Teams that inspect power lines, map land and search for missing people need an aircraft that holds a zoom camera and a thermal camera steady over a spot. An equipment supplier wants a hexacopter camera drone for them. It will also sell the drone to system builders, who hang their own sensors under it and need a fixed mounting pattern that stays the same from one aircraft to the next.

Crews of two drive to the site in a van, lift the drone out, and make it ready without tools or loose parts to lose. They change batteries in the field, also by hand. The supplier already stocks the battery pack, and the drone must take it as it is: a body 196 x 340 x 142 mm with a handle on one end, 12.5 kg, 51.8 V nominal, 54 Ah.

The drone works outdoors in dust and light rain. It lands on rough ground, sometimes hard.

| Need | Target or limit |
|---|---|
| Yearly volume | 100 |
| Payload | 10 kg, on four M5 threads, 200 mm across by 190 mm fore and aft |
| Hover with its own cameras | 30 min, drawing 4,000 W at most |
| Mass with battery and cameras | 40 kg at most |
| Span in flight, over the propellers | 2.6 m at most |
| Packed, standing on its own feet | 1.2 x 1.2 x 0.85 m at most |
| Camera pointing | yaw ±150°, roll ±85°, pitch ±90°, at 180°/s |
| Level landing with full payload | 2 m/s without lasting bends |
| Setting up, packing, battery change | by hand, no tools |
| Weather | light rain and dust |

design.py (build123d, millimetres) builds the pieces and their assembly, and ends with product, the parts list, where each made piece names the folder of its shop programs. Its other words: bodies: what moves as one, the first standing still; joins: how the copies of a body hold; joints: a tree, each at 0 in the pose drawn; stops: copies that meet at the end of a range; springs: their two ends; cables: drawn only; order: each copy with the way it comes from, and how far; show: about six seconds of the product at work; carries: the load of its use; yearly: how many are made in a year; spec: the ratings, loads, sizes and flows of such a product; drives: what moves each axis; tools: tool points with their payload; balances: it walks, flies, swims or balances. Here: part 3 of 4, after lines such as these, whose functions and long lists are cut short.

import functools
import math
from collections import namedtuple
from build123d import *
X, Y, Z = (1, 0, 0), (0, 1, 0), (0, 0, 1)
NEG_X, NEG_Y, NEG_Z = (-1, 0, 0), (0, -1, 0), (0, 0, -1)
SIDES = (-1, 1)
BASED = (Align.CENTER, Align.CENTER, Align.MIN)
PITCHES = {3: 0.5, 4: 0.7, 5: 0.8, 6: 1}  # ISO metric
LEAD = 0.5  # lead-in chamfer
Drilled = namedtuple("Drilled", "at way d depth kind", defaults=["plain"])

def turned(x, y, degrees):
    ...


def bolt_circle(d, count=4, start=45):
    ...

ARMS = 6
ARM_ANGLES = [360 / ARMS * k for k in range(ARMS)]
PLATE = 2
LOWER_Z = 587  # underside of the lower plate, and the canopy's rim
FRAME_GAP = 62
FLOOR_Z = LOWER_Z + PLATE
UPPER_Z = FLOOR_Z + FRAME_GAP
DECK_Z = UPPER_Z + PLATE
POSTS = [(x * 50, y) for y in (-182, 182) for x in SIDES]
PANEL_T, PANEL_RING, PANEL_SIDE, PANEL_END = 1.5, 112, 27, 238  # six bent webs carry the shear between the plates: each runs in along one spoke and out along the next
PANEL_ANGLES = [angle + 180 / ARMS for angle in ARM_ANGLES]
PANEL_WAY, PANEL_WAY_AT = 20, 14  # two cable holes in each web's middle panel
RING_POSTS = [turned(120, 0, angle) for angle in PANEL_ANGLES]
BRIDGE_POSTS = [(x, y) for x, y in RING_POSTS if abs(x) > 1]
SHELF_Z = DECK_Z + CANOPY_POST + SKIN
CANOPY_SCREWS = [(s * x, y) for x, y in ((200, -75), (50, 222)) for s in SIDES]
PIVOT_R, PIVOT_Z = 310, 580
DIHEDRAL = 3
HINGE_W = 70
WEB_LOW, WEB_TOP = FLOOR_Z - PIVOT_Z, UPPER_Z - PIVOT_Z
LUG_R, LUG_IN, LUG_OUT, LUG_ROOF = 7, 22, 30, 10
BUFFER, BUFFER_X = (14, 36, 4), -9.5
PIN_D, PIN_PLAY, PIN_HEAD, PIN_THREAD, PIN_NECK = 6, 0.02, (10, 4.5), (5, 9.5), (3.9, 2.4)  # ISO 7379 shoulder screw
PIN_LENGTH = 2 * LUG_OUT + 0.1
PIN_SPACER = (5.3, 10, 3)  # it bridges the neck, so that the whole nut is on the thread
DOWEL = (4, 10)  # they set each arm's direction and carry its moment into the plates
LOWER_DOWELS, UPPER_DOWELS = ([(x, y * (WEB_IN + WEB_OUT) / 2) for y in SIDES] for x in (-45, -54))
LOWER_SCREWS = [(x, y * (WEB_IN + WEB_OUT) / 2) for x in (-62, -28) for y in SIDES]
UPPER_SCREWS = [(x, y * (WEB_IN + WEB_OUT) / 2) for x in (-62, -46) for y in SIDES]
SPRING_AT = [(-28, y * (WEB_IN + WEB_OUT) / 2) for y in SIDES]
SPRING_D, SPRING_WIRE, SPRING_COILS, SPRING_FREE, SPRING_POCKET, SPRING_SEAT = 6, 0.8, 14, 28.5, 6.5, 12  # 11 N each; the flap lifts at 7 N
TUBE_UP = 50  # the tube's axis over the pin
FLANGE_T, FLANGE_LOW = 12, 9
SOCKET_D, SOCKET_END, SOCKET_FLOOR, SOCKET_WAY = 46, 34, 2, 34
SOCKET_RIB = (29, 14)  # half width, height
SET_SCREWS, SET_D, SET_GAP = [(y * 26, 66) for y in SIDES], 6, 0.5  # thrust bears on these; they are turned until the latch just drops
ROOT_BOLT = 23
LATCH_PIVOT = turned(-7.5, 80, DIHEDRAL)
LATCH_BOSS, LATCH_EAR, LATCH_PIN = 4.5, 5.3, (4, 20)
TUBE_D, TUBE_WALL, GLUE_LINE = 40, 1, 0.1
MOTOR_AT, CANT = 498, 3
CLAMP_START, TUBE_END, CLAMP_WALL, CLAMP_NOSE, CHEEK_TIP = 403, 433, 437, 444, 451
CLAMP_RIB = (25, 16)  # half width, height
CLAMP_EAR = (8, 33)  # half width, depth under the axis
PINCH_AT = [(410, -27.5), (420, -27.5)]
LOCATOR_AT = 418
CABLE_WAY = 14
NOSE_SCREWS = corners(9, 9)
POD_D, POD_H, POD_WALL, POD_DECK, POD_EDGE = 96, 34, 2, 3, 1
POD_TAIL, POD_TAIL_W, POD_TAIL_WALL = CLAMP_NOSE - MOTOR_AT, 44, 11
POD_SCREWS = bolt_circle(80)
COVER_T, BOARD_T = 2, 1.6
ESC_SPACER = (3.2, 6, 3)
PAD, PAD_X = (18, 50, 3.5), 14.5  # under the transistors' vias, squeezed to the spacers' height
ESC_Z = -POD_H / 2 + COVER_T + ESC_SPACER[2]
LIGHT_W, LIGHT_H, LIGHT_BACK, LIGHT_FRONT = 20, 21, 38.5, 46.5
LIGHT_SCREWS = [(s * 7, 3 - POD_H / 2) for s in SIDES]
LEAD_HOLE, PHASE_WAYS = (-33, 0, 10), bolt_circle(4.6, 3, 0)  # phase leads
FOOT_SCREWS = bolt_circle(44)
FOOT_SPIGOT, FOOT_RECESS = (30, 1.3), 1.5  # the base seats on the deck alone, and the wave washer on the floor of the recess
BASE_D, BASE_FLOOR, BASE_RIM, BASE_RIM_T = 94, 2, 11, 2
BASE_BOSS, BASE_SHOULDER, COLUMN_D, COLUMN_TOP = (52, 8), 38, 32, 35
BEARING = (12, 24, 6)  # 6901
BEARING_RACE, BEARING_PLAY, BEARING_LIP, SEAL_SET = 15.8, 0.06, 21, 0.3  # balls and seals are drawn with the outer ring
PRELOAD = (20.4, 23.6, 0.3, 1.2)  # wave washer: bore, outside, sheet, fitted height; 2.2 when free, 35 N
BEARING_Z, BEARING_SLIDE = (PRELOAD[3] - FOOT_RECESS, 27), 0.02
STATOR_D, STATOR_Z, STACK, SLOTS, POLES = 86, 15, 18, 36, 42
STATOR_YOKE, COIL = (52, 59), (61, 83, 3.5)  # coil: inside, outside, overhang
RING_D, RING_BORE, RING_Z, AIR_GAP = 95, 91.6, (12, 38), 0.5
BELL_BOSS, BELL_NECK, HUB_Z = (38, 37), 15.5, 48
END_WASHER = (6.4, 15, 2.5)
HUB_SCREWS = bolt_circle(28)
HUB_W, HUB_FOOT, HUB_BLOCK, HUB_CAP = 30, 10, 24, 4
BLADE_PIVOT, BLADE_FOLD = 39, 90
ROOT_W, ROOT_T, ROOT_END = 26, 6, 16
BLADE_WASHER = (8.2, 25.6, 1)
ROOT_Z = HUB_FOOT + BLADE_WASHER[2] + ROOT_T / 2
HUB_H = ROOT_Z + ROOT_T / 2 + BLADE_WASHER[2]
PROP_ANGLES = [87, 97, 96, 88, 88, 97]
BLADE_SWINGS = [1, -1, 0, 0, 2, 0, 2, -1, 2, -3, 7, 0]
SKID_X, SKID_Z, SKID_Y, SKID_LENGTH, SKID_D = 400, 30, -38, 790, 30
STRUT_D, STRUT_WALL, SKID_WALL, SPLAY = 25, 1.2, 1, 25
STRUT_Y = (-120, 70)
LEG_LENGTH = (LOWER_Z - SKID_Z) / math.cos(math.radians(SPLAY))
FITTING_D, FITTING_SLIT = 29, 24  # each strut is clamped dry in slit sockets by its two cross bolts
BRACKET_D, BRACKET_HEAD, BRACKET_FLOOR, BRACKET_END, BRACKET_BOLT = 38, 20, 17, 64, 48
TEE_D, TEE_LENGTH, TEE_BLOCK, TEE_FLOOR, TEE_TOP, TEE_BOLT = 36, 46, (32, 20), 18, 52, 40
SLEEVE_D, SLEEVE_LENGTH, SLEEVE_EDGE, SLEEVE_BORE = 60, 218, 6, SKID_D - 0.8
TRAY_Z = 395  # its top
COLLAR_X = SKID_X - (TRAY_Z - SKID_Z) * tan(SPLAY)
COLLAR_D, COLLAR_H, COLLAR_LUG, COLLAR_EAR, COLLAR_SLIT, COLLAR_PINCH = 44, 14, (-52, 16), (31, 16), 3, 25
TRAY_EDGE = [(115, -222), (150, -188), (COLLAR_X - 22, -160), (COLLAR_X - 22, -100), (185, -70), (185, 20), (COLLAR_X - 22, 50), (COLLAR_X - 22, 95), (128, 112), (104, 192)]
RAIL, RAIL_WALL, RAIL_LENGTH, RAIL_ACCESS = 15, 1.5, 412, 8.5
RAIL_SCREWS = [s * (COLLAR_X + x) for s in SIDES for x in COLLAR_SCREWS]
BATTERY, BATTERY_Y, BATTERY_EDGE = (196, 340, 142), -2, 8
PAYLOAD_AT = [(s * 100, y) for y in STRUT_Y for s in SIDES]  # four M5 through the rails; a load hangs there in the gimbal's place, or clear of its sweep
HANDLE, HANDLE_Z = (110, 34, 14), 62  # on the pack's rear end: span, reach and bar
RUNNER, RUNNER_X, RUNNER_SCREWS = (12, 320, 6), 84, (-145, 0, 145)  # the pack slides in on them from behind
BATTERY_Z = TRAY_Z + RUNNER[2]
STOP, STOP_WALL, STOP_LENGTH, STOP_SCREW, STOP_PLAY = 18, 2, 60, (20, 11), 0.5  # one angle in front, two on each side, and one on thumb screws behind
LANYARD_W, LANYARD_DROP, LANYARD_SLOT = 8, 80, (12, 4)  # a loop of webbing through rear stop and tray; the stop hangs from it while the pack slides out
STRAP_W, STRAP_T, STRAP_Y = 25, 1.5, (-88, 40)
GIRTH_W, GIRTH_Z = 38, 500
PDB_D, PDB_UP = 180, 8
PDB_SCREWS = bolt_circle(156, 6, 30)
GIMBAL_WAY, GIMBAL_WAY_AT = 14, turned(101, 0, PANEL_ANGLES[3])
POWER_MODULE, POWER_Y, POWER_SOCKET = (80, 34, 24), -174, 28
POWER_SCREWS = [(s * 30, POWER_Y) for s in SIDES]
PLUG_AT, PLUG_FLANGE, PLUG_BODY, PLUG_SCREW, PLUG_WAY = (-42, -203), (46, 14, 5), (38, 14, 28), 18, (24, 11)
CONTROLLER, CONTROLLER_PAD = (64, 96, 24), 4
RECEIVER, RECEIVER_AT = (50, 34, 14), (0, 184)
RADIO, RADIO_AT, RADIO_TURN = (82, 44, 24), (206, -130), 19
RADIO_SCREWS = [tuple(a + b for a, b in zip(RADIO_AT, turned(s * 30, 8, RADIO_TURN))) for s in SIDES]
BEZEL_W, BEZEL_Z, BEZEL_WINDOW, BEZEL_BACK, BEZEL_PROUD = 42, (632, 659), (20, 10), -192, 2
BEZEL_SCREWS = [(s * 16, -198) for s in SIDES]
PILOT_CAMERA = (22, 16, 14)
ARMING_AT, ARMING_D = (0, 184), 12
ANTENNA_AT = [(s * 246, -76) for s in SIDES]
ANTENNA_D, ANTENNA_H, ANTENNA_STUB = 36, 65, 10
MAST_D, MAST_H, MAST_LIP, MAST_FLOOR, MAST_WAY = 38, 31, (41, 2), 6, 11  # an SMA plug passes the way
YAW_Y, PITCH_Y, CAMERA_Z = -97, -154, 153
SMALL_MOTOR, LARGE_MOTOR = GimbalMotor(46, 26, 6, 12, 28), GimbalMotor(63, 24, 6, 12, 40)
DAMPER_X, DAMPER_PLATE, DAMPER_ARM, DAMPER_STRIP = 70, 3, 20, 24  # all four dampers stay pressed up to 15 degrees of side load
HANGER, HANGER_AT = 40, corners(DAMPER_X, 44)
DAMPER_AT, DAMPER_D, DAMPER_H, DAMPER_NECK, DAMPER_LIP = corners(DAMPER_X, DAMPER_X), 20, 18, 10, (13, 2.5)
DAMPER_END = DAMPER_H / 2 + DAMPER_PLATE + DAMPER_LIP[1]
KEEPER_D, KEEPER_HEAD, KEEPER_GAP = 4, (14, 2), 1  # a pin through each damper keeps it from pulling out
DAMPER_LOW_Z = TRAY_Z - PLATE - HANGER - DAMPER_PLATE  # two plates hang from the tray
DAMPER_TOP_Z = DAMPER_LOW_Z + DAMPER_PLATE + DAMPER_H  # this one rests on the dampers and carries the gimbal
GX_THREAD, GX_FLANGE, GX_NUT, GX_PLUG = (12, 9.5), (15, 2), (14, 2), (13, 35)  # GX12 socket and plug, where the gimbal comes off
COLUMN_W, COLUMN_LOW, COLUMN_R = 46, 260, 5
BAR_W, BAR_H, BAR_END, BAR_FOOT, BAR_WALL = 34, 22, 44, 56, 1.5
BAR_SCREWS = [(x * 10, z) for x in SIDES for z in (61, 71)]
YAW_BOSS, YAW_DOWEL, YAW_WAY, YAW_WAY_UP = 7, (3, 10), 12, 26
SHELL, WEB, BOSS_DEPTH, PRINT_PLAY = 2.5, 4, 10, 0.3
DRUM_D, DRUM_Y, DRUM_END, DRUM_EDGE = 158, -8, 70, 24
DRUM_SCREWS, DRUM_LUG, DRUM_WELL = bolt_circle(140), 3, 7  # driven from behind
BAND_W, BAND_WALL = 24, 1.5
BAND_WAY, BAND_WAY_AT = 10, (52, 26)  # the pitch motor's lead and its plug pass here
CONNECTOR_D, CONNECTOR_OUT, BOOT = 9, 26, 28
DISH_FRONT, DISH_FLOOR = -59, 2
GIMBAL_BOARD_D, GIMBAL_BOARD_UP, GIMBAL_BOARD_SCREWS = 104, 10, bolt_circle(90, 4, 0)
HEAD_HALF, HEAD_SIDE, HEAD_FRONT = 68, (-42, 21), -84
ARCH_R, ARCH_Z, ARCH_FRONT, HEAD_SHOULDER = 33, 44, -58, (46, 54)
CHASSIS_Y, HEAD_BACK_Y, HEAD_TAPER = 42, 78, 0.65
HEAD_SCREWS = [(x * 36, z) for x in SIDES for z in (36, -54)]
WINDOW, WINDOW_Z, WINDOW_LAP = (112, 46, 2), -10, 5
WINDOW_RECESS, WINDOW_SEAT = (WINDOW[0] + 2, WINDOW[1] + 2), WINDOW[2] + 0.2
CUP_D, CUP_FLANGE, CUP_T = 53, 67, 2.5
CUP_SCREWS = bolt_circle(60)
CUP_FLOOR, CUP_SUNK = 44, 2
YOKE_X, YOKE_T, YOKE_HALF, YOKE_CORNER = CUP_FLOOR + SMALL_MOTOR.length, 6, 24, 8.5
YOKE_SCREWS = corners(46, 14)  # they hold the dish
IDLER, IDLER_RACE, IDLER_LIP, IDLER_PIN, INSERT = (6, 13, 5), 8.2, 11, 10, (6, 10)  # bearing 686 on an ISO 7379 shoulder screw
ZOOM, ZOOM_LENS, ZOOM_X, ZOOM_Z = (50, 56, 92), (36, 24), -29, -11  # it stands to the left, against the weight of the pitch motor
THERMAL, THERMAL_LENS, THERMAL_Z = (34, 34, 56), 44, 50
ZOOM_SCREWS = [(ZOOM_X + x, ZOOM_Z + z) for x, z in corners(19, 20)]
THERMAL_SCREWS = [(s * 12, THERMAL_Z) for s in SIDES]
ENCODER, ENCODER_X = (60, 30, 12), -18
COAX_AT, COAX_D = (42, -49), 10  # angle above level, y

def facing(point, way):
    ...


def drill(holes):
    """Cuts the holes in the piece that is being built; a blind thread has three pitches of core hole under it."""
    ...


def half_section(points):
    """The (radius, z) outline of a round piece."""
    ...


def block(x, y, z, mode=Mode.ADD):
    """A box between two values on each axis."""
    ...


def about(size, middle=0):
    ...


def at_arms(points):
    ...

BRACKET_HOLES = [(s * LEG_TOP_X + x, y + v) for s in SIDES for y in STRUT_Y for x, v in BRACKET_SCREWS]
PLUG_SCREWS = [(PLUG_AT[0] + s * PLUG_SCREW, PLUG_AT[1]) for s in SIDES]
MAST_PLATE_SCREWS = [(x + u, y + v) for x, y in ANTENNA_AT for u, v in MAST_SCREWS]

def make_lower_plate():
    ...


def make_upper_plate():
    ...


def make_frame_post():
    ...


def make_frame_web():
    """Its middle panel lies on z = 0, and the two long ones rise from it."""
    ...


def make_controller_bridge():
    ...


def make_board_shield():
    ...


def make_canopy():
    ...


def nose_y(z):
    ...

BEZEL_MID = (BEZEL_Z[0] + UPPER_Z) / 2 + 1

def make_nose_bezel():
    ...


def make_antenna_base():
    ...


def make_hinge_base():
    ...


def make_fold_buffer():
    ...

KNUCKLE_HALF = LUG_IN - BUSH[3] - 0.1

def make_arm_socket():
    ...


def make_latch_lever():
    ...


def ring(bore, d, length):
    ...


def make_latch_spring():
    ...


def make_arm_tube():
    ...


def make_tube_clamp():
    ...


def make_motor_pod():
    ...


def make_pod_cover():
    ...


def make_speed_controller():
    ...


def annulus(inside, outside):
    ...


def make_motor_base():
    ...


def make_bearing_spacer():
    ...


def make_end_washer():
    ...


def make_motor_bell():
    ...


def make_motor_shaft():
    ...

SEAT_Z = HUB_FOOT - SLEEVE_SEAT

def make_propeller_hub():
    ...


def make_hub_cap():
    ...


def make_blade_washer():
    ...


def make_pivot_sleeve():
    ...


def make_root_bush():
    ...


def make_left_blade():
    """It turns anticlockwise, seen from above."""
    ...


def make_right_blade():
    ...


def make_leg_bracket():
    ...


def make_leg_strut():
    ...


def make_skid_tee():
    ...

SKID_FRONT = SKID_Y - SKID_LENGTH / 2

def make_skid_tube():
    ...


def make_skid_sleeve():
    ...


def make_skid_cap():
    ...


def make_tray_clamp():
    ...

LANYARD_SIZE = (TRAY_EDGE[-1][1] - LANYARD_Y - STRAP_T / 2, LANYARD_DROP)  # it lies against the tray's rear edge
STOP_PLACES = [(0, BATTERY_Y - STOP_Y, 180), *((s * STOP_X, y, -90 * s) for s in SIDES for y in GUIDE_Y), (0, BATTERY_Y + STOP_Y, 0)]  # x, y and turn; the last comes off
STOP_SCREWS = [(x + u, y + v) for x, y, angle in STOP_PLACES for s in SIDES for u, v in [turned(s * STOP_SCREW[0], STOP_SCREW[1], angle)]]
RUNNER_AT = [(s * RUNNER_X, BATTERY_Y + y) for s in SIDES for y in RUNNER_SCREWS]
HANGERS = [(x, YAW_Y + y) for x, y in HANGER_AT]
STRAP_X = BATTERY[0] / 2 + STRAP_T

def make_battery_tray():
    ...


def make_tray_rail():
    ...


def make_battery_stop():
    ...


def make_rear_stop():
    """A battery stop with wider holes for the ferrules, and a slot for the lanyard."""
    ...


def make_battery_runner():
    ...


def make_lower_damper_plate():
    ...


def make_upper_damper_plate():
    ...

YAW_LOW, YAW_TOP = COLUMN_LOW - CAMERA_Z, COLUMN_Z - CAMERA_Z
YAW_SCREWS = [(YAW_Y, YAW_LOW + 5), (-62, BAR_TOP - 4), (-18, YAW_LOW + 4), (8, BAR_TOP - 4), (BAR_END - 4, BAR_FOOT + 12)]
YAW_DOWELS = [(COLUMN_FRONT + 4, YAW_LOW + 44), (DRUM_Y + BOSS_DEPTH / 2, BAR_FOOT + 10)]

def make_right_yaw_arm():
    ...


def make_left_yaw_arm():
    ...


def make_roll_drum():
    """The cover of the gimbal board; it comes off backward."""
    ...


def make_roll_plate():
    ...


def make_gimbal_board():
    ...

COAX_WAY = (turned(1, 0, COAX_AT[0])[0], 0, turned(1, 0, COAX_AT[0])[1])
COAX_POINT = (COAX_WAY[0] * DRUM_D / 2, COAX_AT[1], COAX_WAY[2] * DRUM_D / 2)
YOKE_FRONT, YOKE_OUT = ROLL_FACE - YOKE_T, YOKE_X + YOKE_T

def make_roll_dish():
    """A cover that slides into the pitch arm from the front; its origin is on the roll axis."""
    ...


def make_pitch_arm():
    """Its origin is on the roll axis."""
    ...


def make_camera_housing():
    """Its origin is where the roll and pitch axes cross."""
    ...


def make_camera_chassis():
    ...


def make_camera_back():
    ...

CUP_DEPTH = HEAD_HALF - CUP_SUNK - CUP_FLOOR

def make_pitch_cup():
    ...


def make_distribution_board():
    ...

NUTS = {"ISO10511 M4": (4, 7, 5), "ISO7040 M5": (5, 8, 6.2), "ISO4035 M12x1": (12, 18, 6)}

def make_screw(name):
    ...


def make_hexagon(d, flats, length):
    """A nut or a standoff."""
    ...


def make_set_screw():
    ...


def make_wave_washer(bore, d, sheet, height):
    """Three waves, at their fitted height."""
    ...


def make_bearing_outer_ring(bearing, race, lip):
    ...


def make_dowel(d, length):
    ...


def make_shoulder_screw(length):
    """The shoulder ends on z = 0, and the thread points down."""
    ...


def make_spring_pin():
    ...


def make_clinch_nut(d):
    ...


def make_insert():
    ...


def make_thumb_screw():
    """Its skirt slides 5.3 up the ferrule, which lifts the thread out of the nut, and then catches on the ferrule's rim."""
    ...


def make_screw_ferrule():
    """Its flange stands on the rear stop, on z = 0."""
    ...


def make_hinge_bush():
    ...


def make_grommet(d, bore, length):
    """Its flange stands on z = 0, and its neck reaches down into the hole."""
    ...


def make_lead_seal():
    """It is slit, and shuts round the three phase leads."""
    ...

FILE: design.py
def make_stator():
    with BuildPart() as stator:
        with BuildSketch(Plane.XY.offset(STATOR_Z)):
            add(annulus(STATOR_YOKE[0], STATOR_YOKE[1]))
            add(annulus(COLUMN_D, BASE_SHOULDER))
            with PolarLocations((STATOR_YOKE[0] + COLUMN_D) / 4 + 2, 6, 30):
                Rectangle(10, 4)
            with PolarLocations((STATOR_YOKE[1] + STATOR_D) / 4 - 0.5, SLOTS):
                Rectangle((STATOR_D - STATOR_YOKE[1]) / 2 + 0.9, 2.6)
        extrude(amount=STACK)
    return stator.part


def make_windings():
    inside, outside, over = COIL
    with BuildPart() as windings:
        with BuildSketch(Plane.XY.offset(STATOR_Z - over)):
            add(annulus(inside, outside))
        extrude(amount=STACK + 2 * over)
        with Locations((0, 0, STATOR_Z + STACK / 2)):
            with PolarLocations((inside + outside) / 4, SLOTS):
                Box(outside - inside, 2.6, STACK, mode=Mode.SUBTRACT)
        for z in (STATOR_Z - over, STATOR_Z + STACK + over):
            with Locations((0, 0, z)):
                with PolarLocations((inside + outside) / 4, SLOTS, 180 / SLOTS):
                    Box((outside - inside) / 2 + 2, 0.8, 1.5 * over, mode=Mode.SUBTRACT)
    return windings.part


def make_magnet_ring():
    face = STATOR_D / 2 + AIR_GAP
    with BuildPart() as rotor:
        extrude(Pos(0, 0, RING_Z[0]) * annulus(RING_BORE, RING_D), amount=RING_Z[1] - RING_Z[0])
        with Locations((0, 0, STATOR_Z + STACK / 2)):
            with PolarLocations(face + 1.25, POLES):
                Box(2.5, 5.2, STACK)
    return rotor.part


def case(size, edge=2, taps=()):
    """A module in its case, standing on z = 0."""
    with BuildPart() as module:
        Box(*size, align=BASED)
        fillet(module.edges().filter_by(Axis.Z), edge)
        drill(taps)
    return module.part


def make_thermal_pad():
    return case(PAD, 1)


def make_navigation_light():
    low = -POD_H / 2
    with BuildPart() as light:
        block((LIGHT_BACK, LIGHT_FRONT), about(LIGHT_W), (low, low + LIGHT_H))
        drill([Drilled((LIGHT_FRONT, y, z), NEG_X, 1.7, 7.5) for y, z in LIGHT_SCREWS])
    return light.part


def make_light_lens():
    with BuildPart() as lens:
        with BuildSketch(Plane.YZ.offset(LIGHT_FRONT)):
            with Locations((0, LIGHT_H / 2 - POD_H / 2)):
                Circle(5.5)
        extrude(amount=4)
        fillet(lens.faces().sort_by(Axis.X)[-1].edges(), 3)
    return lens.part


def make_battery():
    with BuildPart() as battery:
        Box(*BATTERY, align=BASED)
        fillet(battery.edges(), BATTERY_EDGE)
        span, reach, bar = HANDLE
        with BuildSketch(Plane.XY.offset(HANDLE_Z)):
            with Locations((0, BATTERY[1] / 2)):
                RectangleRounded(span + 2 * bar, 2 * (reach + bar), 2 * bar)
                RectangleRounded(span, 2 * reach, bar, mode=Mode.SUBTRACT)
        extrude(amount=bar / 2, both=True)
    return battery.part


def strap(width, size, radii):
    """A closed band round a rectangle whose lower and upper corners are rounded."""
    with BuildPart() as band:
        with BuildSketch() as loop:
            Rectangle(*size)
            for side, radius in zip(loop.vertices().group_by(Axis.Y), radii):
                fillet([v for v in loop.vertices() if abs(v.Y - side[0].Y) < 1e-6], radius)
            inside = loop.sketch_local
            offset(amount=STRAP_T)
            add(inside, mode=Mode.SUBTRACT)
        extrude(amount=width / 2, both=True)
    return band.part


STRAP_LOW, STRAP_TOP = TRAY_Z - PLATE, BATTERY_Z + BATTERY[2]
POWER_TAPS = [Drilled((x, y - POWER_Y, 0), Z, 3, 6) for x, y in POWER_SCREWS]
PLUG_TAPS = [Drilled((s * PLUG_SCREW, 0, PLUG_FLANGE[2]), NEG_Z, 3, PLUG_FLANGE[2]) for s in SIDES]
RADIO_TAPS = [Drilled((*turned(x - RADIO_AT[0], y - RADIO_AT[1], -RADIO_TURN), RADIO[2]), NEG_Z, 3, 6) for x, y in RADIO_SCREWS]
ZOOM_TAPS = [Drilled((x - ZOOM_X, z - ZOOM_Z, 0), Z, 3, 6) for x, z in ZOOM_SCREWS]
THERMAL_TAPS = [Drilled((x, 0, 0), Z, 3, 6) for x, z in THERMAL_SCREWS]


def make_battery_socket():
    """Its collar lines the slot in the plate."""
    with BuildPart() as socket:
        add(case(PLUG_FLANGE, 3, PLUG_TAPS))
        with BuildSketch(Plane.XY.offset(PLUG_FLANGE[2])):
            SlotOverall(PLUG_WAY[0] - 0.6, PLUG_WAY[1] - 0.6)
            SlotOverall(PLUG_WAY[0] - 2.4, PLUG_WAY[1] - 2.4, mode=Mode.SUBTRACT)
        extrude(amount=PLATE + 1)
    return socket.part


def make_power_sockets():
    with BuildPart() as sockets:
        with BuildSketch():
            RectangleRounded(17, 12, 3)
            with GridLocations(7, 1, 2, 1):
                Circle(2.2, mode=Mode.SUBTRACT)
        extrude(amount=8)
    return sockets.part


def make_radio_ports():
    with BuildPart() as ports:
        with BuildSketch():
            RectangleRounded(RADIO[0] - 4, RADIO[2] - 6, 2)
            with Locations((-10, 3.5), (-10, -3.5)):
                SlotOverall(48, 3.5, mode=Mode.SUBTRACT)
            with Locations((28, 0)):
                Rectangle(10, 9, mode=Mode.SUBTRACT)
        extrude(amount=2)
    return ports.part


def make_arming_switch():
    with BuildPart() as switch:
        revolve(half_section([(0, -16), (ARMING_D / 2, -16), (ARMING_D / 2, 0), (8, 0), (7, 2), (4.5, 2), (4.5, 4), (0, 4)]), Axis.Z)
    return switch.part


def make_antenna():
    with BuildPart() as antenna:
        Cylinder(ANTENNA_D / 2, ANTENNA_H, align=BASED)
        fillet(antenna.edges().sort_by(Axis.Z)[-1], 2)
        with Locations((0, 0, -ANTENNA_STUB)):
            Cylinder(ANTENNA_D / 2 - 3 - GLUE_LINE, ANTENNA_STUB, align=BASED)
    return antenna.part


def motor_taps(motor, z, way):
    return [Drilled((x, y, z), way, 3, 5.5) for x, y in bolt_circle(motor.screws)]


@functools.cache
def make_gimbal_stator(motor):
    with BuildPart() as stator:
        revolve(half_section([(motor.bore / 2, 0), (motor.d / 2, 0), (motor.d / 2, motor.foot), (motor.d / 2 - 4, motor.foot), (motor.d / 2 - 4, motor.length - 6.5), (motor.bore / 2, motor.length - 6.5)]), Axis.Z)
        drill(motor_taps(motor, 0, Z))
    return stator.part


@functools.cache
def make_gimbal_rotor(motor):
    with BuildPart() as rotor:
        revolve(half_section([(motor.d / 2 - 3.7, motor.foot + 0.5), (motor.d / 2, motor.foot + 0.5), (motor.d / 2, motor.length - 1), (motor.d / 2 - 1, motor.length), (motor.bore / 2, motor.length),
                              (motor.bore / 2, motor.length - 6), (motor.d / 2 - 3.7, motor.length - 6)]), Axis.Z)
        drill(motor_taps(motor, motor.length, NEG_Z))
    return rotor.part


def make_damper():
    lip, neck = DAMPER_LIP[0], DAMPER_H / 2 + DAMPER_PLATE
    half = [(3, DAMPER_END), (DAMPER_NECK / 2 - 0.5, DAMPER_END), (lip / 2, neck), (DAMPER_NECK / 2, neck), (DAMPER_NECK / 2, DAMPER_H / 2), (lip / 2, DAMPER_H / 2)]
    with BuildPart() as damper:
        with BuildSketch(Plane.XZ):
            with BuildLine():
                Polyline(*half[::-1], *((r, -z) for r, z in half))
                ThreePointArc((lip / 2, -DAMPER_H / 2), (DAMPER_D / 2, 0), half[-1])
            make_face()
        revolve(axis=Axis.Z)
    return damper.part


KEEPER_LOW = -DAMPER_END - KEEPER_GAP - KEEPER_HEAD[1]


def make_damper_pin():
    head, thick = KEEPER_HEAD
    with BuildPart() as pin:
        revolve(half_section([(0, KEEPER_LOW - 2), (KEEPER_D / 2 - LEAD, KEEPER_LOW - 2), (KEEPER_D / 2, KEEPER_LOW - 1), (KEEPER_D / 2, DAMPER_END), (head / 2, DAMPER_END), (head / 2, DAMPER_END + thick),
                              (0, DAMPER_END + thick)]), Axis.Z)
    return pin.part

def make_gimbal_socket():
    """Its flange lies behind the panel, on z = 0."""
    (d, front), (flange, thick) = GX_THREAD, GX_FLANGE
    with BuildPart() as socket:
        revolve(half_section([(0, -6.5), (d / 2, -6.5), (d / 2, -thick), (flange / 2, -thick), (flange / 2, 0), (d / 2, 0), (d / 2, front), (4.8, front), (4.8, 1), (0, 1)]), Axis.Z)
    return socket.part


GX_RING = DAMPER_PLATE + GX_NUT[1] + 0.2


def make_gimbal_plug():
    (d, front), (body, end), ring_r = GX_THREAD, GX_PLUG, GX_FLANGE[0] / 2
    with BuildPart() as plug:
        revolve(half_section([(0, 1), (4.65, 1), (4.65, front), (d / 2, front), (d / 2, GX_RING), (ring_r, GX_RING), (ring_r, 14), (body / 2, 14), (body / 2, end - 8), (4.5, end), (0, end)]), Axis.Z)
    return plug.part


def make_pitch_connector():
    """A push-pull plug in its socket; the socket's flange stands on z = 0."""
    r = CONNECTOR_D / 2
    with BuildPart() as connector:
        revolve(half_section([(0, -8), (r, -8), (r, 0), (r + 1.5, 0), (r + 1.5, 2), (r, 2), (r, 8), (r + 0.5, 8), (r + 0.5, CONNECTOR_OUT - 6), (r, CONNECTOR_OUT - 6), (r, CONNECTOR_OUT), (0, CONNECTOR_OUT)]), Axis.Z)
    return connector.part


def make_pitch_boot():
    with BuildPart() as boot:
        revolve(half_section([(2, 0), (CONNECTOR_D / 2, 0), (3.2, BOOT), (2, BOOT)]), Axis.Z)
    return boot.part


def camera(size, taps, lens, reach):
    with BuildPart() as module:
        add(case(size, 3, taps))
        with Locations((0, 0, size[2])):
            Cylinder(lens / 2, reach - size[2], align=BASED)
        with Locations((0, 0, reach)):
            Cone(lens / 2 - 8, lens / 2 - 3, 3, align=(Align.CENTER, Align.CENTER, Align.MAX), mode=Mode.SUBTRACT)
    return module.part


def make_camera_window():
    with BuildPart() as window:
        with BuildSketch():
            RectangleRounded(*WINDOW[:2], 3)
        extrude(amount=WINDOW[2])
    return window.part


def make_video_socket():
    with BuildPart() as socket:
        revolve(half_section([(1.5, -3), (COAX_D / 2 - 1.8, -3), (COAX_D / 2 - 1.8, 0), (COAX_D / 2 + 1, 0), (COAX_D / 2 + 1, 2), (COAX_D / 2 - 1.8, 2), (COAX_D / 2 - 1.8, 5), (1.5, 5)]), Axis.Z)
    return socket.part


# ---- Places

HANDS = [1 - 2 * (k % 2) for k in range(ARMS)]  # 1: anticlockwise from above
HINGES = [Rot(0, 0, angle) * Pos(PIVOT_R, 0, PIVOT_Z) for angle in ARM_ANGLES]
SOCKETS = [hinge * Rot(0, -DIHEDRAL, 0) for hinge in HINGES]
TUBES = [socket * Pos(0, 0, TUBE_UP) * Rot(90 - 90 * hand, 0, 0) for socket, hand in zip(SOCKETS, HANDS)]
CLAMPS = [socket * Pos(0, 0, TUBE_UP) * Rot(CANT * hand, 0, 0) for socket, hand in zip(SOCKETS, HANDS)]
PODS = [clamp * Pos(MOTOR_AT, 0, 0) for clamp in CLAMPS]
MOTORS = [pod * Pos(0, 0, POD_H / 2) for pod in PODS]
ROTORS = [motor * Rot(0, 0, angle) for motor, angle in zip(MOTORS, PROP_ANGLES)]
HUBS = [rotor * Pos(0, 0, HUB_Z) for rotor in ROTORS]
BLADES = [HUBS[k // 2] * Rot(0, 0, 180 * k) * Pos(BLADE_PIVOT, 0, ROOT_Z) * Rot(0, 0, swing) for k, swing in enumerate(BLADE_SWINGS)]
LEG_SIDES = [(s, y) for s in SIDES for y in STRUT_Y]
LEGS = [Pos(s * SKID_X, y, SKID_Z) * Rot(0, 0, 90 - 90 * s) * Rot(0, -SPLAY, 0) for s, y in LEG_SIDES]
COLLARS = [Pos(s * COLLAR_X, y, TRAY_Z) * Rot(0, 0, 90 - 90 * s) for s, y in LEG_SIDES]
SKID_ENDS = [facing((s * SKID_X, SKID_Y + end * SKID_LENGTH / 2, SKID_Z), (0, end, 0)) for s in SIDES for end in SIDES]
RADIO_PLACE = Pos(*RADIO_AT, UPPER_Z - RADIO[2]) * Rot(0, 0, RADIO_TURN)
ROLL_AXIS = Pos(0, 0, CAMERA_Z)
HEAD = Pos(0, PITCH_Y, CAMERA_Z)
FORWARD, SIDEWAYS = Location(Plane.XZ), Location(Plane.YZ)
WEBS = [Rot(0, 0, angle) * Pos(PANEL_RING - PANEL_T / 2, 0, FLOOR_Z + FRAME_GAP / 2) * SIDEWAYS for angle in PANEL_ANGLES]
FRONT_WEB, RADIO_WEB = 4, 5
SKIDS = [Pos(s * SKID_X, SKID_FRONT, SKID_Z) * Rot(0, -s * SPLAY, 0) * Rot(-90, 0, 0) for s in SIDES]
GIMBAL_SOCKET = facing((-DAMPER_X, YAW_Y, DAMPER_LOW_Z + DAMPER_PLATE), NEG_Z)
DAMPERS = [Pos(x, YAW_Y + y, DAMPER_TOP_Z - DAMPER_H / 2) for x, y in DAMPER_AT]
CONTROLLER_Z = DECK_Z + PLATE + CONTROLLER_PAD
BAND = ROLL_AXIS * Pos(0, DRUM_Y, 0) * FORWARD
CHASSIS = HEAD * Pos(0, CHASSIS_Y + PLATE, 0) * FORWARD
CUP = HEAD * Pos(CUP_FLOOR, 0, 0) * SIDEWAYS
YAW_MOTOR = Pos(0, YAW_Y, DAMPER_TOP_Z) * Rot(180, 0, 0)
ROLL_MOTOR = BAND * Pos(0, 0, BAND_WALL)
PITCH_MOTOR = CUP * Pos(0, 0, SMALL_MOTOR.length) * Rot(180, 0, 0)
PITCH_CONNECTOR = BAND * facing((DRUM_D / 2, 0, BAND_W / 2), X)
IDLER_PLACE = HEAD * facing((-YOKE_OUT, 0, 0), X)
WORLD = [Location()]


def on(places, points, z, way=Z):
    """A place at each point of a level, on each of the places."""
    return [place * facing((x, y, z), way) for place in places for x, y in points]


def each(places, *spots):
    """A place at each (point, way), on each of the places."""
    return [place * facing(point, way) for place in places for point, way in spots]


# Each grommet: its hole, bore and neck, and its places.
GROMMETS = {
    "Hinge grommet": ((SOCKET_WAY, 28, SOCKET_FLOOR - SET_GAP), each(SOCKETS, ((SOCKET_FLOOR, 0, TUBE_UP), X))),
    "Pod grommet": ((CABLE_WAY, 12, CLAMP_NOSE - CLAMP_WALL + POD_TAIL_WALL), each(CLAMPS, ((CLAMP_WALL, 0, 0), NEG_X))),
    "Web grommet": ((PANEL_WAY, 18, PANEL_T + 1), on([WEBS[FRONT_WEB]], [(s * PANEL_WAY_AT, 0) for s in SIDES], 0, NEG_Z) + on([WEBS[RADIO_WEB]], [(-PANEL_WAY_AT, 0)], 0, NEG_Z)),
    "Floor grommet": ((GIMBAL_WAY, 12, PLATE + 1), on(WORLD, [GIMBAL_WAY_AT], FLOOR_Z)),
    "Mast grommet": ((MAST_WAY, 9, PLATE + 1), on(WORLD, ANTENNA_AT, UPPER_Z, NEG_Z)),
    "Column grommet": ((YAW_WAY, 8, BAR_WALL + 1), each([ROLL_AXIS], ((-COLUMN_W / 2, YAW_Y, YAW_LOW + YAW_WAY_UP), NEG_X))),
    "Roll grommet": ((BAND_WAY, 8, BAND_WALL + 1), on([BAND], [BAND_WAY_AT], BAND_WALL)),
}

# Each fastener: its standard size and its places. Every screw that goes into metal is set with medium threadlocker, which is not drawn
SCREWS = {
    "Lower screw": ("ISO7380 M4x8", on(WORLD, at_arms(LOWER_SCREWS) + POSTS + RING_POSTS, LOWER_Z, NEG_Z)),
    "Upper screw": ("ISO7380 M4x8", on(WORLD, at_arms(UPPER_SCREWS) + POSTS + [post for post in RING_POSTS if post not in BRIDGE_POSTS], DECK_Z)),
    "Bridge screw": ("ISO7380 M4x10", on(WORLD, BRIDGE_POSTS, DECK_Z + PLATE)),
    "Mast screw": ("ISO7380 M3x8", on(WORLD, MAST_PLATE_SCREWS, UPPER_Z, NEG_Z)),
    "Bracket screw": ("ISO7380 M4x8", on(WORLD, BRACKET_HOLES, FLOOR_Z)),
    "Standoff screw": ("ISO7380 M3x5", on(WORLD, PDB_SCREWS, LOWER_Z, NEG_Z) + on(WORLD, CANOPY_SCREWS, UPPER_Z, NEG_Z)),
    "Board screw": ("ISO7380 M3x5", on(WORLD, PDB_SCREWS, FLOOR_Z + PDB_UP + BOARD_T)),
    "Canopy screw": ("ISO7380 M3x5", on(WORLD, CANOPY_SCREWS, SHELF_Z)),
    "Module screw": ("ISO7380 M3x6", on(WORLD, POWER_SCREWS, LOWER_Z, NEG_Z) + on(WORLD, PLUG_SCREWS, FLOOR_Z) + on(WORLD, RADIO_SCREWS, DECK_Z)),
    "Bezel screw": ("TAPPING 2.9x9.5", on(WORLD, BEZEL_SCREWS, DECK_Z)),
    "Root bolt": ("ISO4762 M4x65", each(SOCKETS, ((ROOT_BOLT, SOCKET_RIB[0], TUBE_UP), Y))),
    "Pinch screw": ("ISO4762 M4x16", each(CLAMPS, *(((x, CLAMP_EAR[0], z), Y) for x, z in PINCH_AT))),
    "Locating screw": ("ISO7380 M4x6", each(CLAMPS, ((LOCATOR_AT, CLAMP_RIB[0], 0), Y))),
    "Pod screw": ("ISO4762 M4x16", each(CLAMPS, *(((CLAMP_WALL, y, z), NEG_X) for y, z in NOSE_SCREWS))),
    "Motor screw": ("ISO4762 M4x10", on(MOTORS, FOOT_SCREWS, -POD_DECK, NEG_Z)),
    "Cover screw": ("ISO7380 M3x12", on(PODS, POD_SCREWS, -POD_H / 2, NEG_Z)),
    "Light screw": ("TAPPING 2.2x6.5", each(PODS, *(((LIGHT_FRONT, y, z), X) for y, z in LIGHT_SCREWS))),
    "End screw": ("ISO7380 M6x10", on(MOTORS, [(0, 0)], BEARING_Z[0] - END_WASHER[2], NEG_Z)),
    "Hub screw": ("ISO7380 M4x30", on(HUBS, HUB_SCREWS, HUB_H + HUB_CAP)),
    "Pivot screw": ("ISO7380 M6x20", on(HUBS, [(BLADE_PIVOT, 0), (-BLADE_PIVOT, 0)], HUB_H + HUB_CAP)),
    "Strut bolt": ("ISO4762 M4x35", each(LEGS, *(((FITTING_D / 2, 0, z), X) for z in (TEE_BOLT, LEG_LENGTH - BRACKET_BOLT)))),
    "Collar screw": ("ISO4762 M4x16", each(COLLARS, ((COLLAR_PINCH, -COLLAR_EAR[1] / 2, COLLAR_H / 2), NEG_Y))),
    "Rail screw": ("ISO7380 M4x12", on(WORLD, [(x, y) for y in STRUT_Y for x in RAIL_SCREWS], TRAY_Z - PLATE - RAIL_WALL, NEG_Z)),
    "Stop screw": ("ISO7380 M4x8", on(WORLD, STOP_SCREWS[:-2], TRAY_Z + STOP_WALL)),
    "Runner screw": ("TAPPING 2.9x6.5", on(WORLD, RUNNER_AT, TRAY_Z - PLATE, NEG_Z)),
    "Hanger screw": ("ISO7380 M4x10", on(WORLD, HANGERS, DAMPER_LOW_Z, NEG_Z) + on(WORLD, HANGERS, TRAY_Z)),
    "Yaw foot screw": ("ISO7380 M3x8", on([YAW_MOTOR], bolt_circle(SMALL_MOTOR.screws), -DAMPER_PLATE, NEG_Z)),
    "Yaw arm screw": ("ISO7380 M3x25", each([ROLL_AXIS], *(((-BAR_W / 2, y, z), NEG_X) for y, z in YAW_SCREWS))),
    "Yaw rotor screw": ("ISO7380 M3x8", on([YAW_MOTOR], bolt_circle(SMALL_MOTOR.screws), SMALL_MOTOR.length + WEB)),
    "Roll foot screw": ("ISO7380 M3x6", on([BAND], bolt_circle(LARGE_MOTOR.screws), 0, NEG_Z)),
    "Roll rotor screw": ("ISO7380 M3x10", on([ROLL_MOTOR], bolt_circle(LARGE_MOTOR.screws), LARGE_MOTOR.length + YOKE_T)),
    "Pitch foot screw": ("ISO7380 M3x8", on([PITCH_MOTOR], bolt_circle(SMALL_MOTOR.screws), -WEB, NEG_Z)),
    "Pitch rotor screw": ("ISO7380 M3x6", on([CUP], bolt_circle(SMALL_MOTOR.screws), -CUP_T, NEG_Z)),
    "Bar screw": ("ISO7380 M3x8", on([BAND], BAR_SCREWS, BAND_WALL)),
    "Dish screw": ("ISO7380 M3x8", on([ROLL_MOTOR], YOKE_SCREWS, LARGE_MOTOR.length + YOKE_T + DISH_FLOOR)),
    "Drum screw": ("ISO7380 M3x8", on([BAND], DRUM_SCREWS, -GIMBAL_BOARD_UP - DRUM_LUG, NEG_Z)),
    "Driver screw": ("ISO7380 M3x6", on([BAND], GIMBAL_BOARD_SCREWS + DRUM_SCREWS, BAND_WALL) + on([BAND], GIMBAL_BOARD_SCREWS, -GIMBAL_BOARD_UP - BOARD_T, NEG_Z)),
    "Cup screw": ("TAPPING 2.9x9.5", on([CUP], CUP_SCREWS, CUP_DEPTH)),
    "Camera screw": ("ISO7380 M3x6", on([CHASSIS], ZOOM_SCREWS + THERMAL_SCREWS, 0, NEG_Z)),
    "Head screw": ("TAPPING 2.9x13", on([CHASSIS], HEAD_SCREWS, -3, NEG_Z)),
}


def screws(name):
    size, places = SCREWS[name]
    return [place * make_screw(size) for place in places]


def grommets(name):
    sizes, places = GROMMETS[name]
    return copies(make_grommet(*sizes), places)


def copies(piece, places):
    return [place * piece for place in places]


if __name__ == "__main__":
    assembly = Compound(children=[
        Pos(0, 0, LOWER_Z) * make_lower_plate(),  # Lower plate-1
        Pos(0, 0, UPPER_Z) * make_upper_plate(),  # Upper plate-1
        *copies(make_frame_post(), on(WORLD, POSTS + RING_POSTS, FLOOR_Z)),  # Frame post
        *copies(make_frame_web(), WEBS),  # Frame web
        Pos(0, 0, FLOOR_Z) * make_board_shield(),  # Board shield-1
        Pos(0, 0, DECK_Z) * make_controller_bridge(),  # Controller bridge-1
        Location() * make_canopy(),  # Canopy-1
        *copies(make_hexagon(3, 5.5, PDB_UP), on(WORLD, PDB_SCREWS, FLOOR_Z) + on(WORLD, CANOPY_SCREWS, DECK_Z)),  # Standoff
        Pos(0, 0, FLOOR_Z + PDB_UP) * make_distribution_board(),  # Distribution board-1
        Pos(0, POWER_Y, FLOOR_Z) * case(POWER_MODULE, 2, POWER_TAPS),  # Power module-1
        *copies(make_power_sockets(), [Pos(s * POWER_SOCKET, POWER_Y - POWER_MODULE[1] / 2, FLOOR_Z + 16) * FORWARD for s in SIDES]),  # Power outlet
        Pos(*PLUG_AT, LOWER_Z - PLUG_FLANGE[2]) * make_battery_socket(),  # Battery socket-1
        Pos(*PLUG_AT, LOWER_Z - PLUG_FLANGE[2] - PLUG_BODY[2]) * case(PLUG_BODY, 3),  # Battery plug-1
        Pos(0, 0, DECK_Z + PLATE) * case((*CONTROLLER[:2], CONTROLLER_PAD)),  # Controller pad-1
        Pos(0, 0, CONTROLLER_Z) * case(CONTROLLER, 5),  # Flight controller-1
        Pos(*RECEIVER_AT, DECK_Z) * case(RECEIVER),  # Receiver-1
        RADIO_PLACE * case(RADIO, 2, RADIO_TAPS),  # Video radio-1
        RADIO_PLACE * Pos(0, -RADIO[1] / 2, RADIO[2] / 2) * FORWARD * make_radio_ports(),  # Radio ports-1
        Location() * make_nose_bezel(),  # Nose bezel-1
        Pos(0, nose_y(BEZEL_Z[1]) + PILOT_CAMERA[1] / 2, BEZEL_MID - 0.5 - PILOT_CAMERA[2] / 2) * case(PILOT_CAMERA, 1),  # Pilot camera-1
        facing((*ARMING_AT, LOWER_Z), NEG_Z) * make_arming_switch(),  # Arming switch-1
        *copies(make_antenna_base(), on(WORLD, ANTENNA_AT, SHELF_Z)),  # Antenna base
        *copies(make_antenna(), on(WORLD, ANTENNA_AT, SHELF_Z + MAST_H)),  # Antenna
        Pos(*ARMING_AT, FLOOR_Z) * make_hexagon(*NUTS["ISO4035 M12x1"]),  # Panel nut-1
        *copies(make_hinge_base(), HINGES),  # Hinge base
        *copies(make_dowel(*DOWEL), [place for hinge in HINGES for place in on([hinge], LOWER_DOWELS, WEB_LOW - PLATE) + on([hinge], UPPER_DOWELS, WEB_TOP + PLATE, NEG_Z)]),  # Hinge dowel
        *copies(make_fold_buffer(), [hinge * Pos(BUFFER_X, 0, LUG_ROOF) for hinge in HINGES]),  # Fold buffer
        *copies(make_shoulder_screw(PIN_LENGTH), each(HINGES, ((0, LUG_OUT - PIN_LENGTH, 0), Y))),  # Hinge pin
        *copies(ring(*PIN_SPACER), each(HINGES, ((0, LUG_OUT - PIN_LENGTH, 0), NEG_Y))),  # Hinge spacer
        *copies(make_hexagon(*NUTS["ISO7040 M5"]), each(HINGES, ((0, LUG_OUT - PIN_LENGTH - PIN_SPACER[2], 0), NEG_Y))),  # Hinge nut
        *copies(make_latch_lever(), HINGES),  # Latch lever
        *copies(make_dowel(*LATCH_PIN), each(HINGES, *(((LATCH_PIVOT[0], s * HINGE_W / 2, LATCH_PIVOT[1]), (0, -s, 0)) for s in SIDES))),  # Latch pin
        *copies(make_latch_spring(), on(HINGES, SPRING_AT, WEB_TOP - SPRING_SEAT)),  # Latch spring
        *copies(make_arm_socket(), SOCKETS),  # Arm socket
        *copies(make_set_screw(), each(SOCKETS, *(((FLANGE_T, y, z), X) for y, z in SET_SCREWS))),  # Set screw
        *copies(make_hinge_bush(), each(SOCKETS, *(((0, s * KNUCKLE_HALF, 0), (0, s, 0)) for s in SIDES))),  # Hinge bush
        *copies(make_hexagon(*NUTS["ISO10511 M4"]), each(SOCKETS, ((ROOT_BOLT, -SOCKET_RIB[0], TUBE_UP), NEG_Y))),  # Root nut
        *copies(make_arm_tube(), TUBES),  # Arm tube
        *copies(make_tube_clamp(), CLAMPS),  # Tube clamp
        *copies(make_motor_pod(), PODS),  # Motor pod
        *copies(make_navigation_light(), PODS),  # Navigation light
        *copies(make_light_lens(), PODS),  # Light lens
        *copies(make_speed_controller(), [pod * Pos(0, 0, ESC_Z) for pod in PODS]),  # Speed controller
        *copies(make_thermal_pad(), [pod * Pos(PAD_X, 0, COVER_T - POD_H / 2) for pod in PODS]),  # Thermal pad
        *copies(ring(*ESC_SPACER), on(PODS, POD_SCREWS, COVER_T - POD_H / 2)),  # Board spacer
        *copies(make_pod_cover(), [pod * Pos(0, 0, -POD_H / 2) for pod in PODS]),  # Pod cover
        *copies(make_motor_base(), MOTORS),  # Motor base
        *copies(make_lead_seal(), [motor * Pos(*LEAD_HOLE[:2], BASE_FLOOR) for motor in MOTORS]),  # Lead seal
        *copies(make_bearing_outer_ring(BEARING, BEARING_RACE, BEARING_LIP), [motor * Pos(0, 0, z) for motor in MOTORS for z in BEARING_Z]),  # Bearing outer ring
        *copies(ring(BEARING[0], BEARING_RACE, BEARING[2]), [motor * Pos(0, 0, z) for motor in MOTORS for z in BEARING_Z]),  # Bearing inner ring
        *copies(make_bearing_spacer(), [motor * Pos(0, 0, BEARING_Z[0] + BEARING[2]) for motor in MOTORS]),  # Bearing spacer
        *copies(make_stator(), MOTORS),  # Stator
        *copies(make_windings(), MOTORS),  # Windings
        *copies(make_magnet_ring(), ROTORS),  # Magnet ring
        *copies(make_motor_bell(), ROTORS),  # Motor bell
        *copies(make_motor_shaft(), ROTORS),  # Motor shaft
        *copies(make_wave_washer(*PRELOAD), [motor * Pos(0, 0, -FOOT_RECESS) for motor in MOTORS]),  # Preload washer
        *copies(make_end_washer(), [motor * Pos(0, 0, BEARING_Z[0] - END_WASHER[2]) for motor in MOTORS]),  # End washer
        *copies(make_propeller_hub(), HUBS),  # Propeller hub
        *copies(make_hub_cap(), [hub * Pos(0, 0, HUB_H) for hub in HUBS]),  # Hub cap
        *copies(make_blade_washer(), [blade * Pos(0, 0, z) for blade in BLADES for z in (-ROOT_T / 2 - BLADE_WASHER[2], ROOT_T / 2)]),  # Blade washer
        *copies(make_pivot_sleeve(), on(BLADES, [(0, 0)], SEAT_Z - ROOT_Z)),  # Pivot sleeve
        *copies(make_root_bush(), BLADES),  # Root bush
        *copies(make_left_blade(), [place for k, place in enumerate(BLADES) if HANDS[k // 2] > 0]),  # Left blade
        *copies(make_right_blade(), [place for k, place in enumerate(BLADES) if HANDS[k // 2] < 0]),  # Right blade
        *copies(make_leg_bracket(), [leg * Pos(0, 0, LEG_LENGTH) for leg in LEGS]),  # Leg bracket
        *copies(make_leg_strut(), [leg * Pos(0, 0, TEE_FLOOR) for leg in LEGS]),  # Leg strut
        *copies(make_hexagon(*NUTS["ISO10511 M4"]), each(LEGS, *(((-FITTING_D / 2, 0, z), NEG_X) for z in (TEE_BOLT, LEG_LENGTH - BRACKET_BOLT)))),  # Strut nut
        *copies(make_skid_tee(), LEGS),  # Skid tee
        *copies(make_spring_pin(), each(LEGS, ((-TEE_D / 2, 0, 0), X))),  # Tee pin
        *copies(make_skid_tube(), SKIDS),  # Skid tube
        *copies(make_skid_sleeve(), [end * Pos(0, 0, -SLEEVE_LENGTH) for end in SKID_ENDS]),  # Skid sleeve
        *copies(make_skid_cap(), SKID_ENDS),  # Skid cap
        *copies(make_tray_clamp(), COLLARS),  # Tray clamp
        Pos(0, 0, TRAY_Z - PLATE) * make_battery_tray(),  # Battery tray-1
        *copies(make_tray_rail(), [Pos(0, y, TRAY_Z - PLATE - RAIL / 2) for y in STRUT_Y]),  # Tray rail
        *copies(make_battery_stop(), [Pos(x, y, TRAY_Z) * Rot(0, 0, angle) for x, y, angle in STOP_PLACES[:-1]]),  # Battery stop
        Pos(*STOP_PLACES[-1][:2], TRAY_Z) * make_rear_stop(),  # Rear stop-1
        *copies(make_clinch_nut(4), on(WORLD, STOP_SCREWS, TRAY_Z - PLATE, NEG_Z)),  # Stop nut
        *copies(make_thumb_screw(), on(WORLD, STOP_SCREWS[-2:], TRAY_Z + STOP_WALL)),  # Thumb screw
        *copies(make_screw_ferrule(), on(WORLD, STOP_SCREWS[-2:], TRAY_Z + STOP_WALL)),  # Screw ferrule
        *copies(make_clinch_nut(5), on(WORLD, PAYLOAD_AT, TRAY_Z)),  # Payload nut
        *copies(make_battery_runner(), [Pos(s * RUNNER_X, BATTERY_Y, TRAY_Z) for s in SIDES]),  # Battery runner
        Pos(0, BATTERY_Y, BATTERY_Z) * make_battery(),  # Battery-1
        Pos(0, TRAY_EDGE[-1][1] - LANYARD_SIZE[0] / 2, TRAY_Z + STOP_WALL - LANYARD_DROP / 2) * SIDEWAYS * strap(LANYARD_W, LANYARD_SIZE, (5, 1)),  # Stop lanyard-1
        Pos(0, BATTERY_Y, GIRTH_Z) * strap(GIRTH_W, BATTERY[:2], (BATTERY_EDGE, BATTERY_EDGE)),  # Girth strap-1
        *copies(strap(STRAP_W, (2 * STRAP_X, STRAP_TOP - STRAP_LOW), (1, BATTERY_EDGE)), [Pos(0, y, (STRAP_TOP + STRAP_LOW) / 2) * FORWARD for y in STRAP_Y]),  # Battery strap
        *copies(make_hexagon(4, 7, HANGER), on(WORLD, HANGERS, DAMPER_LOW_Z + DAMPER_PLATE)),  # Hanger
        Pos(0, YAW_Y, DAMPER_TOP_Z) * make_upper_damper_plate(),  # Upper damper plate-1
        *copies(make_damper(), DAMPERS),  # Damper
        *copies(make_damper_pin(), DAMPERS),  # Damper pin
        *copies(ring(KEEPER_D, *KEEPER_HEAD), [damper * Pos(0, 0, KEEPER_LOW) for damper in DAMPERS]),  # Damper retainer
        *copies(make_lower_damper_plate(), [Pos(s * DAMPER_X, YAW_Y, DAMPER_LOW_Z) for s in SIDES]),  # Lower damper plate
        GIMBAL_SOCKET * make_gimbal_socket(),  # Gimbal socket-1
        GIMBAL_SOCKET * Pos(0, 0, DAMPER_PLATE) * make_hexagon(GX_THREAD[0], *GX_NUT),  # Socket nut-1
        GIMBAL_SOCKET * make_gimbal_plug(),  # Gimbal plug-1
        YAW_MOTOR * make_gimbal_stator(SMALL_MOTOR),  # Yaw stator-1
        YAW_MOTOR * make_gimbal_rotor(SMALL_MOTOR),  # Yaw rotor-1
        ROLL_AXIS * make_right_yaw_arm(),  # Right yaw arm-1
        ROLL_AXIS * make_left_yaw_arm(),  # Left yaw arm-1
        *copies(make_dowel(*YAW_DOWEL), each([ROLL_AXIS], *(((-YAW_DOWEL[1] / 2, y, z), X) for y, z in YAW_DOWELS))),  # Yaw dowel
        ROLL_AXIS * make_roll_drum(),  # Roll drum-1
        BAND * make_roll_plate(),  # Roll plate-1
        PITCH_CONNECTOR * make_pitch_connector(),  # Pitch connector-1
        PITCH_CONNECTOR * Pos(0, 0, CONNECTOR_OUT) * make_pitch_boot(),  # Connector boot-1
        *copies(make_hexagon(3, 5.5, GIMBAL_BOARD_UP), on([BAND], GIMBAL_BOARD_SCREWS + DRUM_SCREWS, 0, NEG_Z)),  # Driver standoff
        BAND * Pos(0, 0, -GIMBAL_BOARD_UP) * Rot(180, 0, 0) * make_gimbal_board(),  # Gimbal board-1
        ROLL_MOTOR * make_gimbal_stator(LARGE_MOTOR),  # Roll stator-1
        ROLL_MOTOR * make_gimbal_rotor(LARGE_MOTOR),  # Roll rotor-1
        ROLL_AXIS * make_roll_dish(),  # Roll dish-1
        ROLL_AXIS * make_pitch_arm(),  # Pitch arm-1
        ROLL_AXIS * facing(COAX_POINT, COAX_WAY) * make_video_socket(),  # Video socket-1

        PITCH_MOTOR * make_gimbal_stator(SMALL_MOTOR),  # Pitch stator-1
        PITCH_MOTOR * make_gimbal_rotor(SMALL_MOTOR),  # Pitch rotor-1
        CUP * make_pitch_cup(),  # Pitch cup-1
        IDLER_PLACE * make_bearing_outer_ring(IDLER, IDLER_RACE, IDLER_LIP),  # Idler outer ring-1
        IDLER_PLACE * ring(IDLER[0], IDLER_RACE, IDLER[2]),  # Idler inner ring-1
        HEAD * facing((-HEAD_HALF, 0, 0), NEG_X) * make_shoulder_screw(IDLER_PIN),  # Idler pin-1
        HEAD * facing((-HEAD_HALF, 0, 0), NEG_X) * make_insert(),  # Idler insert-1
        HEAD * make_camera_housing(),  # Camera housing-1
        CHASSIS * make_camera_chassis(),  # Camera chassis-1
        HEAD * make_camera_back(),  # Camera back-1
        HEAD * Pos(0, HEAD_FRONT + WINDOW_SEAT, WINDOW_Z) * FORWARD * make_camera_window(),  # Camera window-1
        CHASSIS * Pos(ZOOM_X, ZOOM_Z, PLATE) * camera(ZOOM, ZOOM_TAPS, ZOOM_LENS[0], ZOOM[2] + ZOOM_LENS[1]),  # Zoom camera-1
        CHASSIS * Pos(0, THERMAL_Z, PLATE) * camera(THERMAL, THERMAL_TAPS, THERMAL_LENS, CHASSIS_Y - ARCH_FRONT),  # Thermal camera-1
        CHASSIS * Pos(ENCODER_X, ZOOM_Z, -ENCODER[2]) * case(ENCODER),  # Video encoder-1
        *grommets("Hinge grommet"),  # Hinge grommet
        *grommets("Pod grommet"),  # Pod grommet
        *grommets("Web grommet"),  # Web grommet
        *grommets("Floor grommet"),  # Floor grommet
        *grommets("Mast grommet"),  # Mast grommet
        *grommets("Column grommet"),  # Column grommet
        *grommets("Roll grommet"),  # Roll grommet
        *screws("Lower screw"),  # Lower screw
        *screws("Upper screw"),  # Upper screw
        *screws("Bridge screw"),  # Bridge screw
        *screws("Mast screw"),  # Mast screw
        *screws("Bracket screw"),  # Bracket screw
        *screws("Standoff screw"),  # Standoff screw
        *screws("Board screw"),  # Board screw
        *screws("Canopy screw"),  # Canopy screw
        *screws("Module screw"),  # Module screw
        *screws("Bezel screw"),  # Bezel screw
        *screws("Root bolt"),  # Root bolt
        *screws("Pinch screw"),  # Pinch screw
        *screws("Locating screw"),  # Locating screw
        *screws("Pod screw"),  # Pod screw
        *screws("Motor screw"),  # Motor screw
        *screws("Cover screw"),  # Cover screw
        *screws("Light screw"),  # Light screw
        *screws("End screw"),  # End screw
        *screws("Hub screw"),  # Hub screw
        *screws("Pivot screw"),  # Pivot screw
        *screws("Strut bolt"),  # Strut bolt
        *screws("Collar screw"),  # Collar screw
        *screws("Rail screw"),  # Rail screw
        *screws("Stop screw"),  # Stop screw
        *screws("Runner screw"),  # Runner screw
        *screws("Hanger screw"),  # Hanger screw
        *screws("Yaw foot screw"),  # Yaw foot screw
        *screws("Yaw arm screw"),  # Yaw arm screw
        *screws("Yaw rotor screw"),  # Yaw rotor screw
        *screws("Roll foot screw"),  # Roll foot screw
        *screws("Roll rotor screw"),  # Roll rotor screw
        *screws("Pitch foot screw"),  # Pitch foot screw
        *screws("Pitch rotor screw"),  # Pitch rotor screw
        *screws("Bar screw"),  # Bar screw
        *screws("Dish screw"),  # Dish screw
        *screws("Drum screw"),  # Drum screw
        *screws("Driver screw"),  # Driver screw
        *screws("Cup screw"),  # Cup screw
        *screws("Camera screw"),  # Camera screw
        *screws("Head screw"),  # Head screw
    ])


# ---- Product

CARBON, ALLOY, STRONG_ALLOY, BRIGHT, DARK = "#4d5d66 paint", "aluminium 6061-T6", "aluminium 7075-T6", "aluminium", "#3b4040 paint"
SHELL_GREY, BLADE_GREY, STAINLESS = "#474d4d plastic", "#4a5252 plastic", ("stainless steel 303", "stainless steel")
MADE = {  # material, finish
    "Lower plate": (ALLOY, DARK), "Upper plate": (ALLOY, DARK), "Frame post": (ALLOY, BRIGHT), "Frame web": ("aluminium 5052-H32", "black anodised"), "Controller bridge": (ALLOY, "black anodised"),
    "Board shield": ("PC V0", "black plastic"), "Canopy": ("PC", CARBON), "Nose bezel": ("PA12", "#7d8383 plastic"), "Distribution board": ("FR4", "green"), "Antenna base": (ALLOY, "#666d6e anodised"),
    "Hinge base": (ALLOY, BRIGHT), "Fold buffer": ("rubber NBR", "black rubber"), "Latch lever": (ALLOY, "#66767b anodised"), "Latch spring": ("stainless steel 304", "stainless steel"),
    "Arm socket": (ALLOY, BRIGHT), "Arm tube": (ALLOY, CARBON), "Tube clamp": (ALLOY, BRIGHT), "Motor pod": (ALLOY, "#5a6368 anodised"),
    "Speed controller": ("FR4", "green"), "Pod cover": (ALLOY, "#5a6368 anodised"),
    "Motor base": (ALLOY, "black anodised"), "Bearing spacer": STAINLESS, "End washer": STAINLESS, "Motor bell": (ALLOY, "black anodised"), "Motor shaft": ("stainless steel 420", "stainless steel"),
    "Propeller hub": (ALLOY, "black anodised"), "Hub cap": (ALLOY, "black anodised"), "Blade washer": ("acetal (POM)", "black plastic"), "Pivot sleeve": STAINLESS, "Root bush": ("phosphor bronze", "bronze"),
    "Left blade": ("PA6-GF30", BLADE_GREY), "Right blade": ("PA6-GF30", BLADE_GREY),
    "Leg bracket": (ALLOY, "#666d6e anodised"), "Leg strut": (STRONG_ALLOY, CARBON), "Skid tee": (ALLOY, "#7d8383 anodised"), "Skid tube": (STRONG_ALLOY, "#737d80 paint"),
    "Skid sleeve": ("foam", "#454a49 rubber"), "Skid cap": ("ABS", "#3b4040 plastic"), "Tray clamp": (ALLOY, "black anodised"), "Battery tray": (ALLOY, DARK),
    "Tray rail": (ALLOY, "black anodised"), "Battery stop": (ALLOY, "black anodised"), "Rear stop": (ALLOY, "black anodised"), "Battery runner": ("acetal (POM)", "black plastic"),
    "Upper damper plate": (ALLOY, DARK), "Lower damper plate": (ALLOY, DARK), "Right yaw arm": (ALLOY, "#565c5c anodised"), "Left yaw arm": (ALLOY, "#565c5c anodised"),
    "Roll drum": ("PA12", "#565c5c plastic"), "Roll plate": (ALLOY, BRIGHT), "Gimbal board": ("FR4", "green"), "Roll dish": ("PA12", "#2f3332 plastic"), "Pitch arm": (ALLOY, "#2f3332 anodised"),
    "Pitch cup": (ALLOY, "black anodised"), "Camera housing": ("PA12", SHELL_GREY), "Camera chassis": (ALLOY, BRIGHT), "Camera back": ("PA12", SHELL_GREY),
}


def tapped(holes):
    return [{"male": False, "d": h.d, "pitch": PITCHES[h.d], "from": list(h.at), "to": [a + w * h.depth for a, w in zip(h.at, h.way)]} for h in holes]


def bought(name, finish, material, grams, taps=()):
    return {"bought": name, "finish": finish, "material": material, "grams": grams, **({"threads": tapped(taps)} if taps else {})}


def thread(male, d, pitch, start, end):
    return {"threads": [{"male": male, "d": d, "pitch": pitch, "from": [0, 0, start], "to": [0, 0, end]}]}


def shoulder_screw(length, grams):
    return bought(f"shoulder screw {PIN_D} x {length}, M{PIN_THREAD[0]}, ISO 7379, stainless", "stainless steel", "stainless steel", grams) | thread(True, PIN_THREAD[0], PITCHES[PIN_THREAD[0]], -PIN_NECK[1], -PIN_THREAD[1])


def standoff(d, flats, length):
    return bought(f"hexagon standoff M{d} x {length}, female-female, {flats} across flats, aluminium", BRIGHT, "aluminium", round(length * flats**2 / 600, 1), [Drilled((0, 0, 0), Z, d, length)])


def gimbal_motor(axis, motor, name, grams):
    return {f"{axis} stator": bought(name, "black anodised", "aluminium, copper and steel", grams[0], motor_taps(motor, 0, Z)),
            f"{axis} rotor": bought(name, "black anodised", "aluminium and neodymium magnets", grams[1], motor_taps(motor, motor.length, NEG_Z))}


MOTOR_KIT = "frameless brushless outrunner motor 8618, 36 slots, 42 poles, 100 KV, 60 V, 30 A continuous, 50 A peak"
SMALL_KIT = "brushless gimbal motor 4108, hollow shaft 12, two bearings, magnetic encoder, end stop, 24 V, 16 ohm, 0.15 N m at 0.75 A, 0.2 peak at 1 A"
LARGE_KIT = "brushless gimbal motor 5208, hollow shaft 12, two bearings, magnetic encoder, end stop, 24 V, 16 ohm, 0.25 N m at 0.75 A, 0.35 peak at 1.05 A"
LIGHT_KIT, PLUG_KIT = "LED navigation light 12 V 1 W, sealed", "anti-spark battery connector, panel socket and plug, 60 V 200 A, 300 A peak"
POWER_KIT, RADIO_KIT = "power module 60 V 200 A, 300 A peak, current sensor, 200 A slow fuse and two payload outlets", "video and telemetry radio 12 V 8 W, with built-in antennas"
STOP_KIT = "captive thumb screw M4, knob 13, with press-in ferrule and locking patch, stainless"
CONNECTOR_KIT, KEEPER_KIT = "push-pull connector, 6 poles, 2 A, panel socket and plug with boot", "nylon anti-drop pin 4 x 36 with push-on retainer, for damping balls"
BOUGHT = {
    **{name: {"bought": size, "finish": "stainless steel" if name in ("Pivot screw", "Root bolt", "Pinch screw", "Locating screw", "Strut bolt", "Light screw") else "blackened stainless steel"} for name, (size, _) in SCREWS.items()},
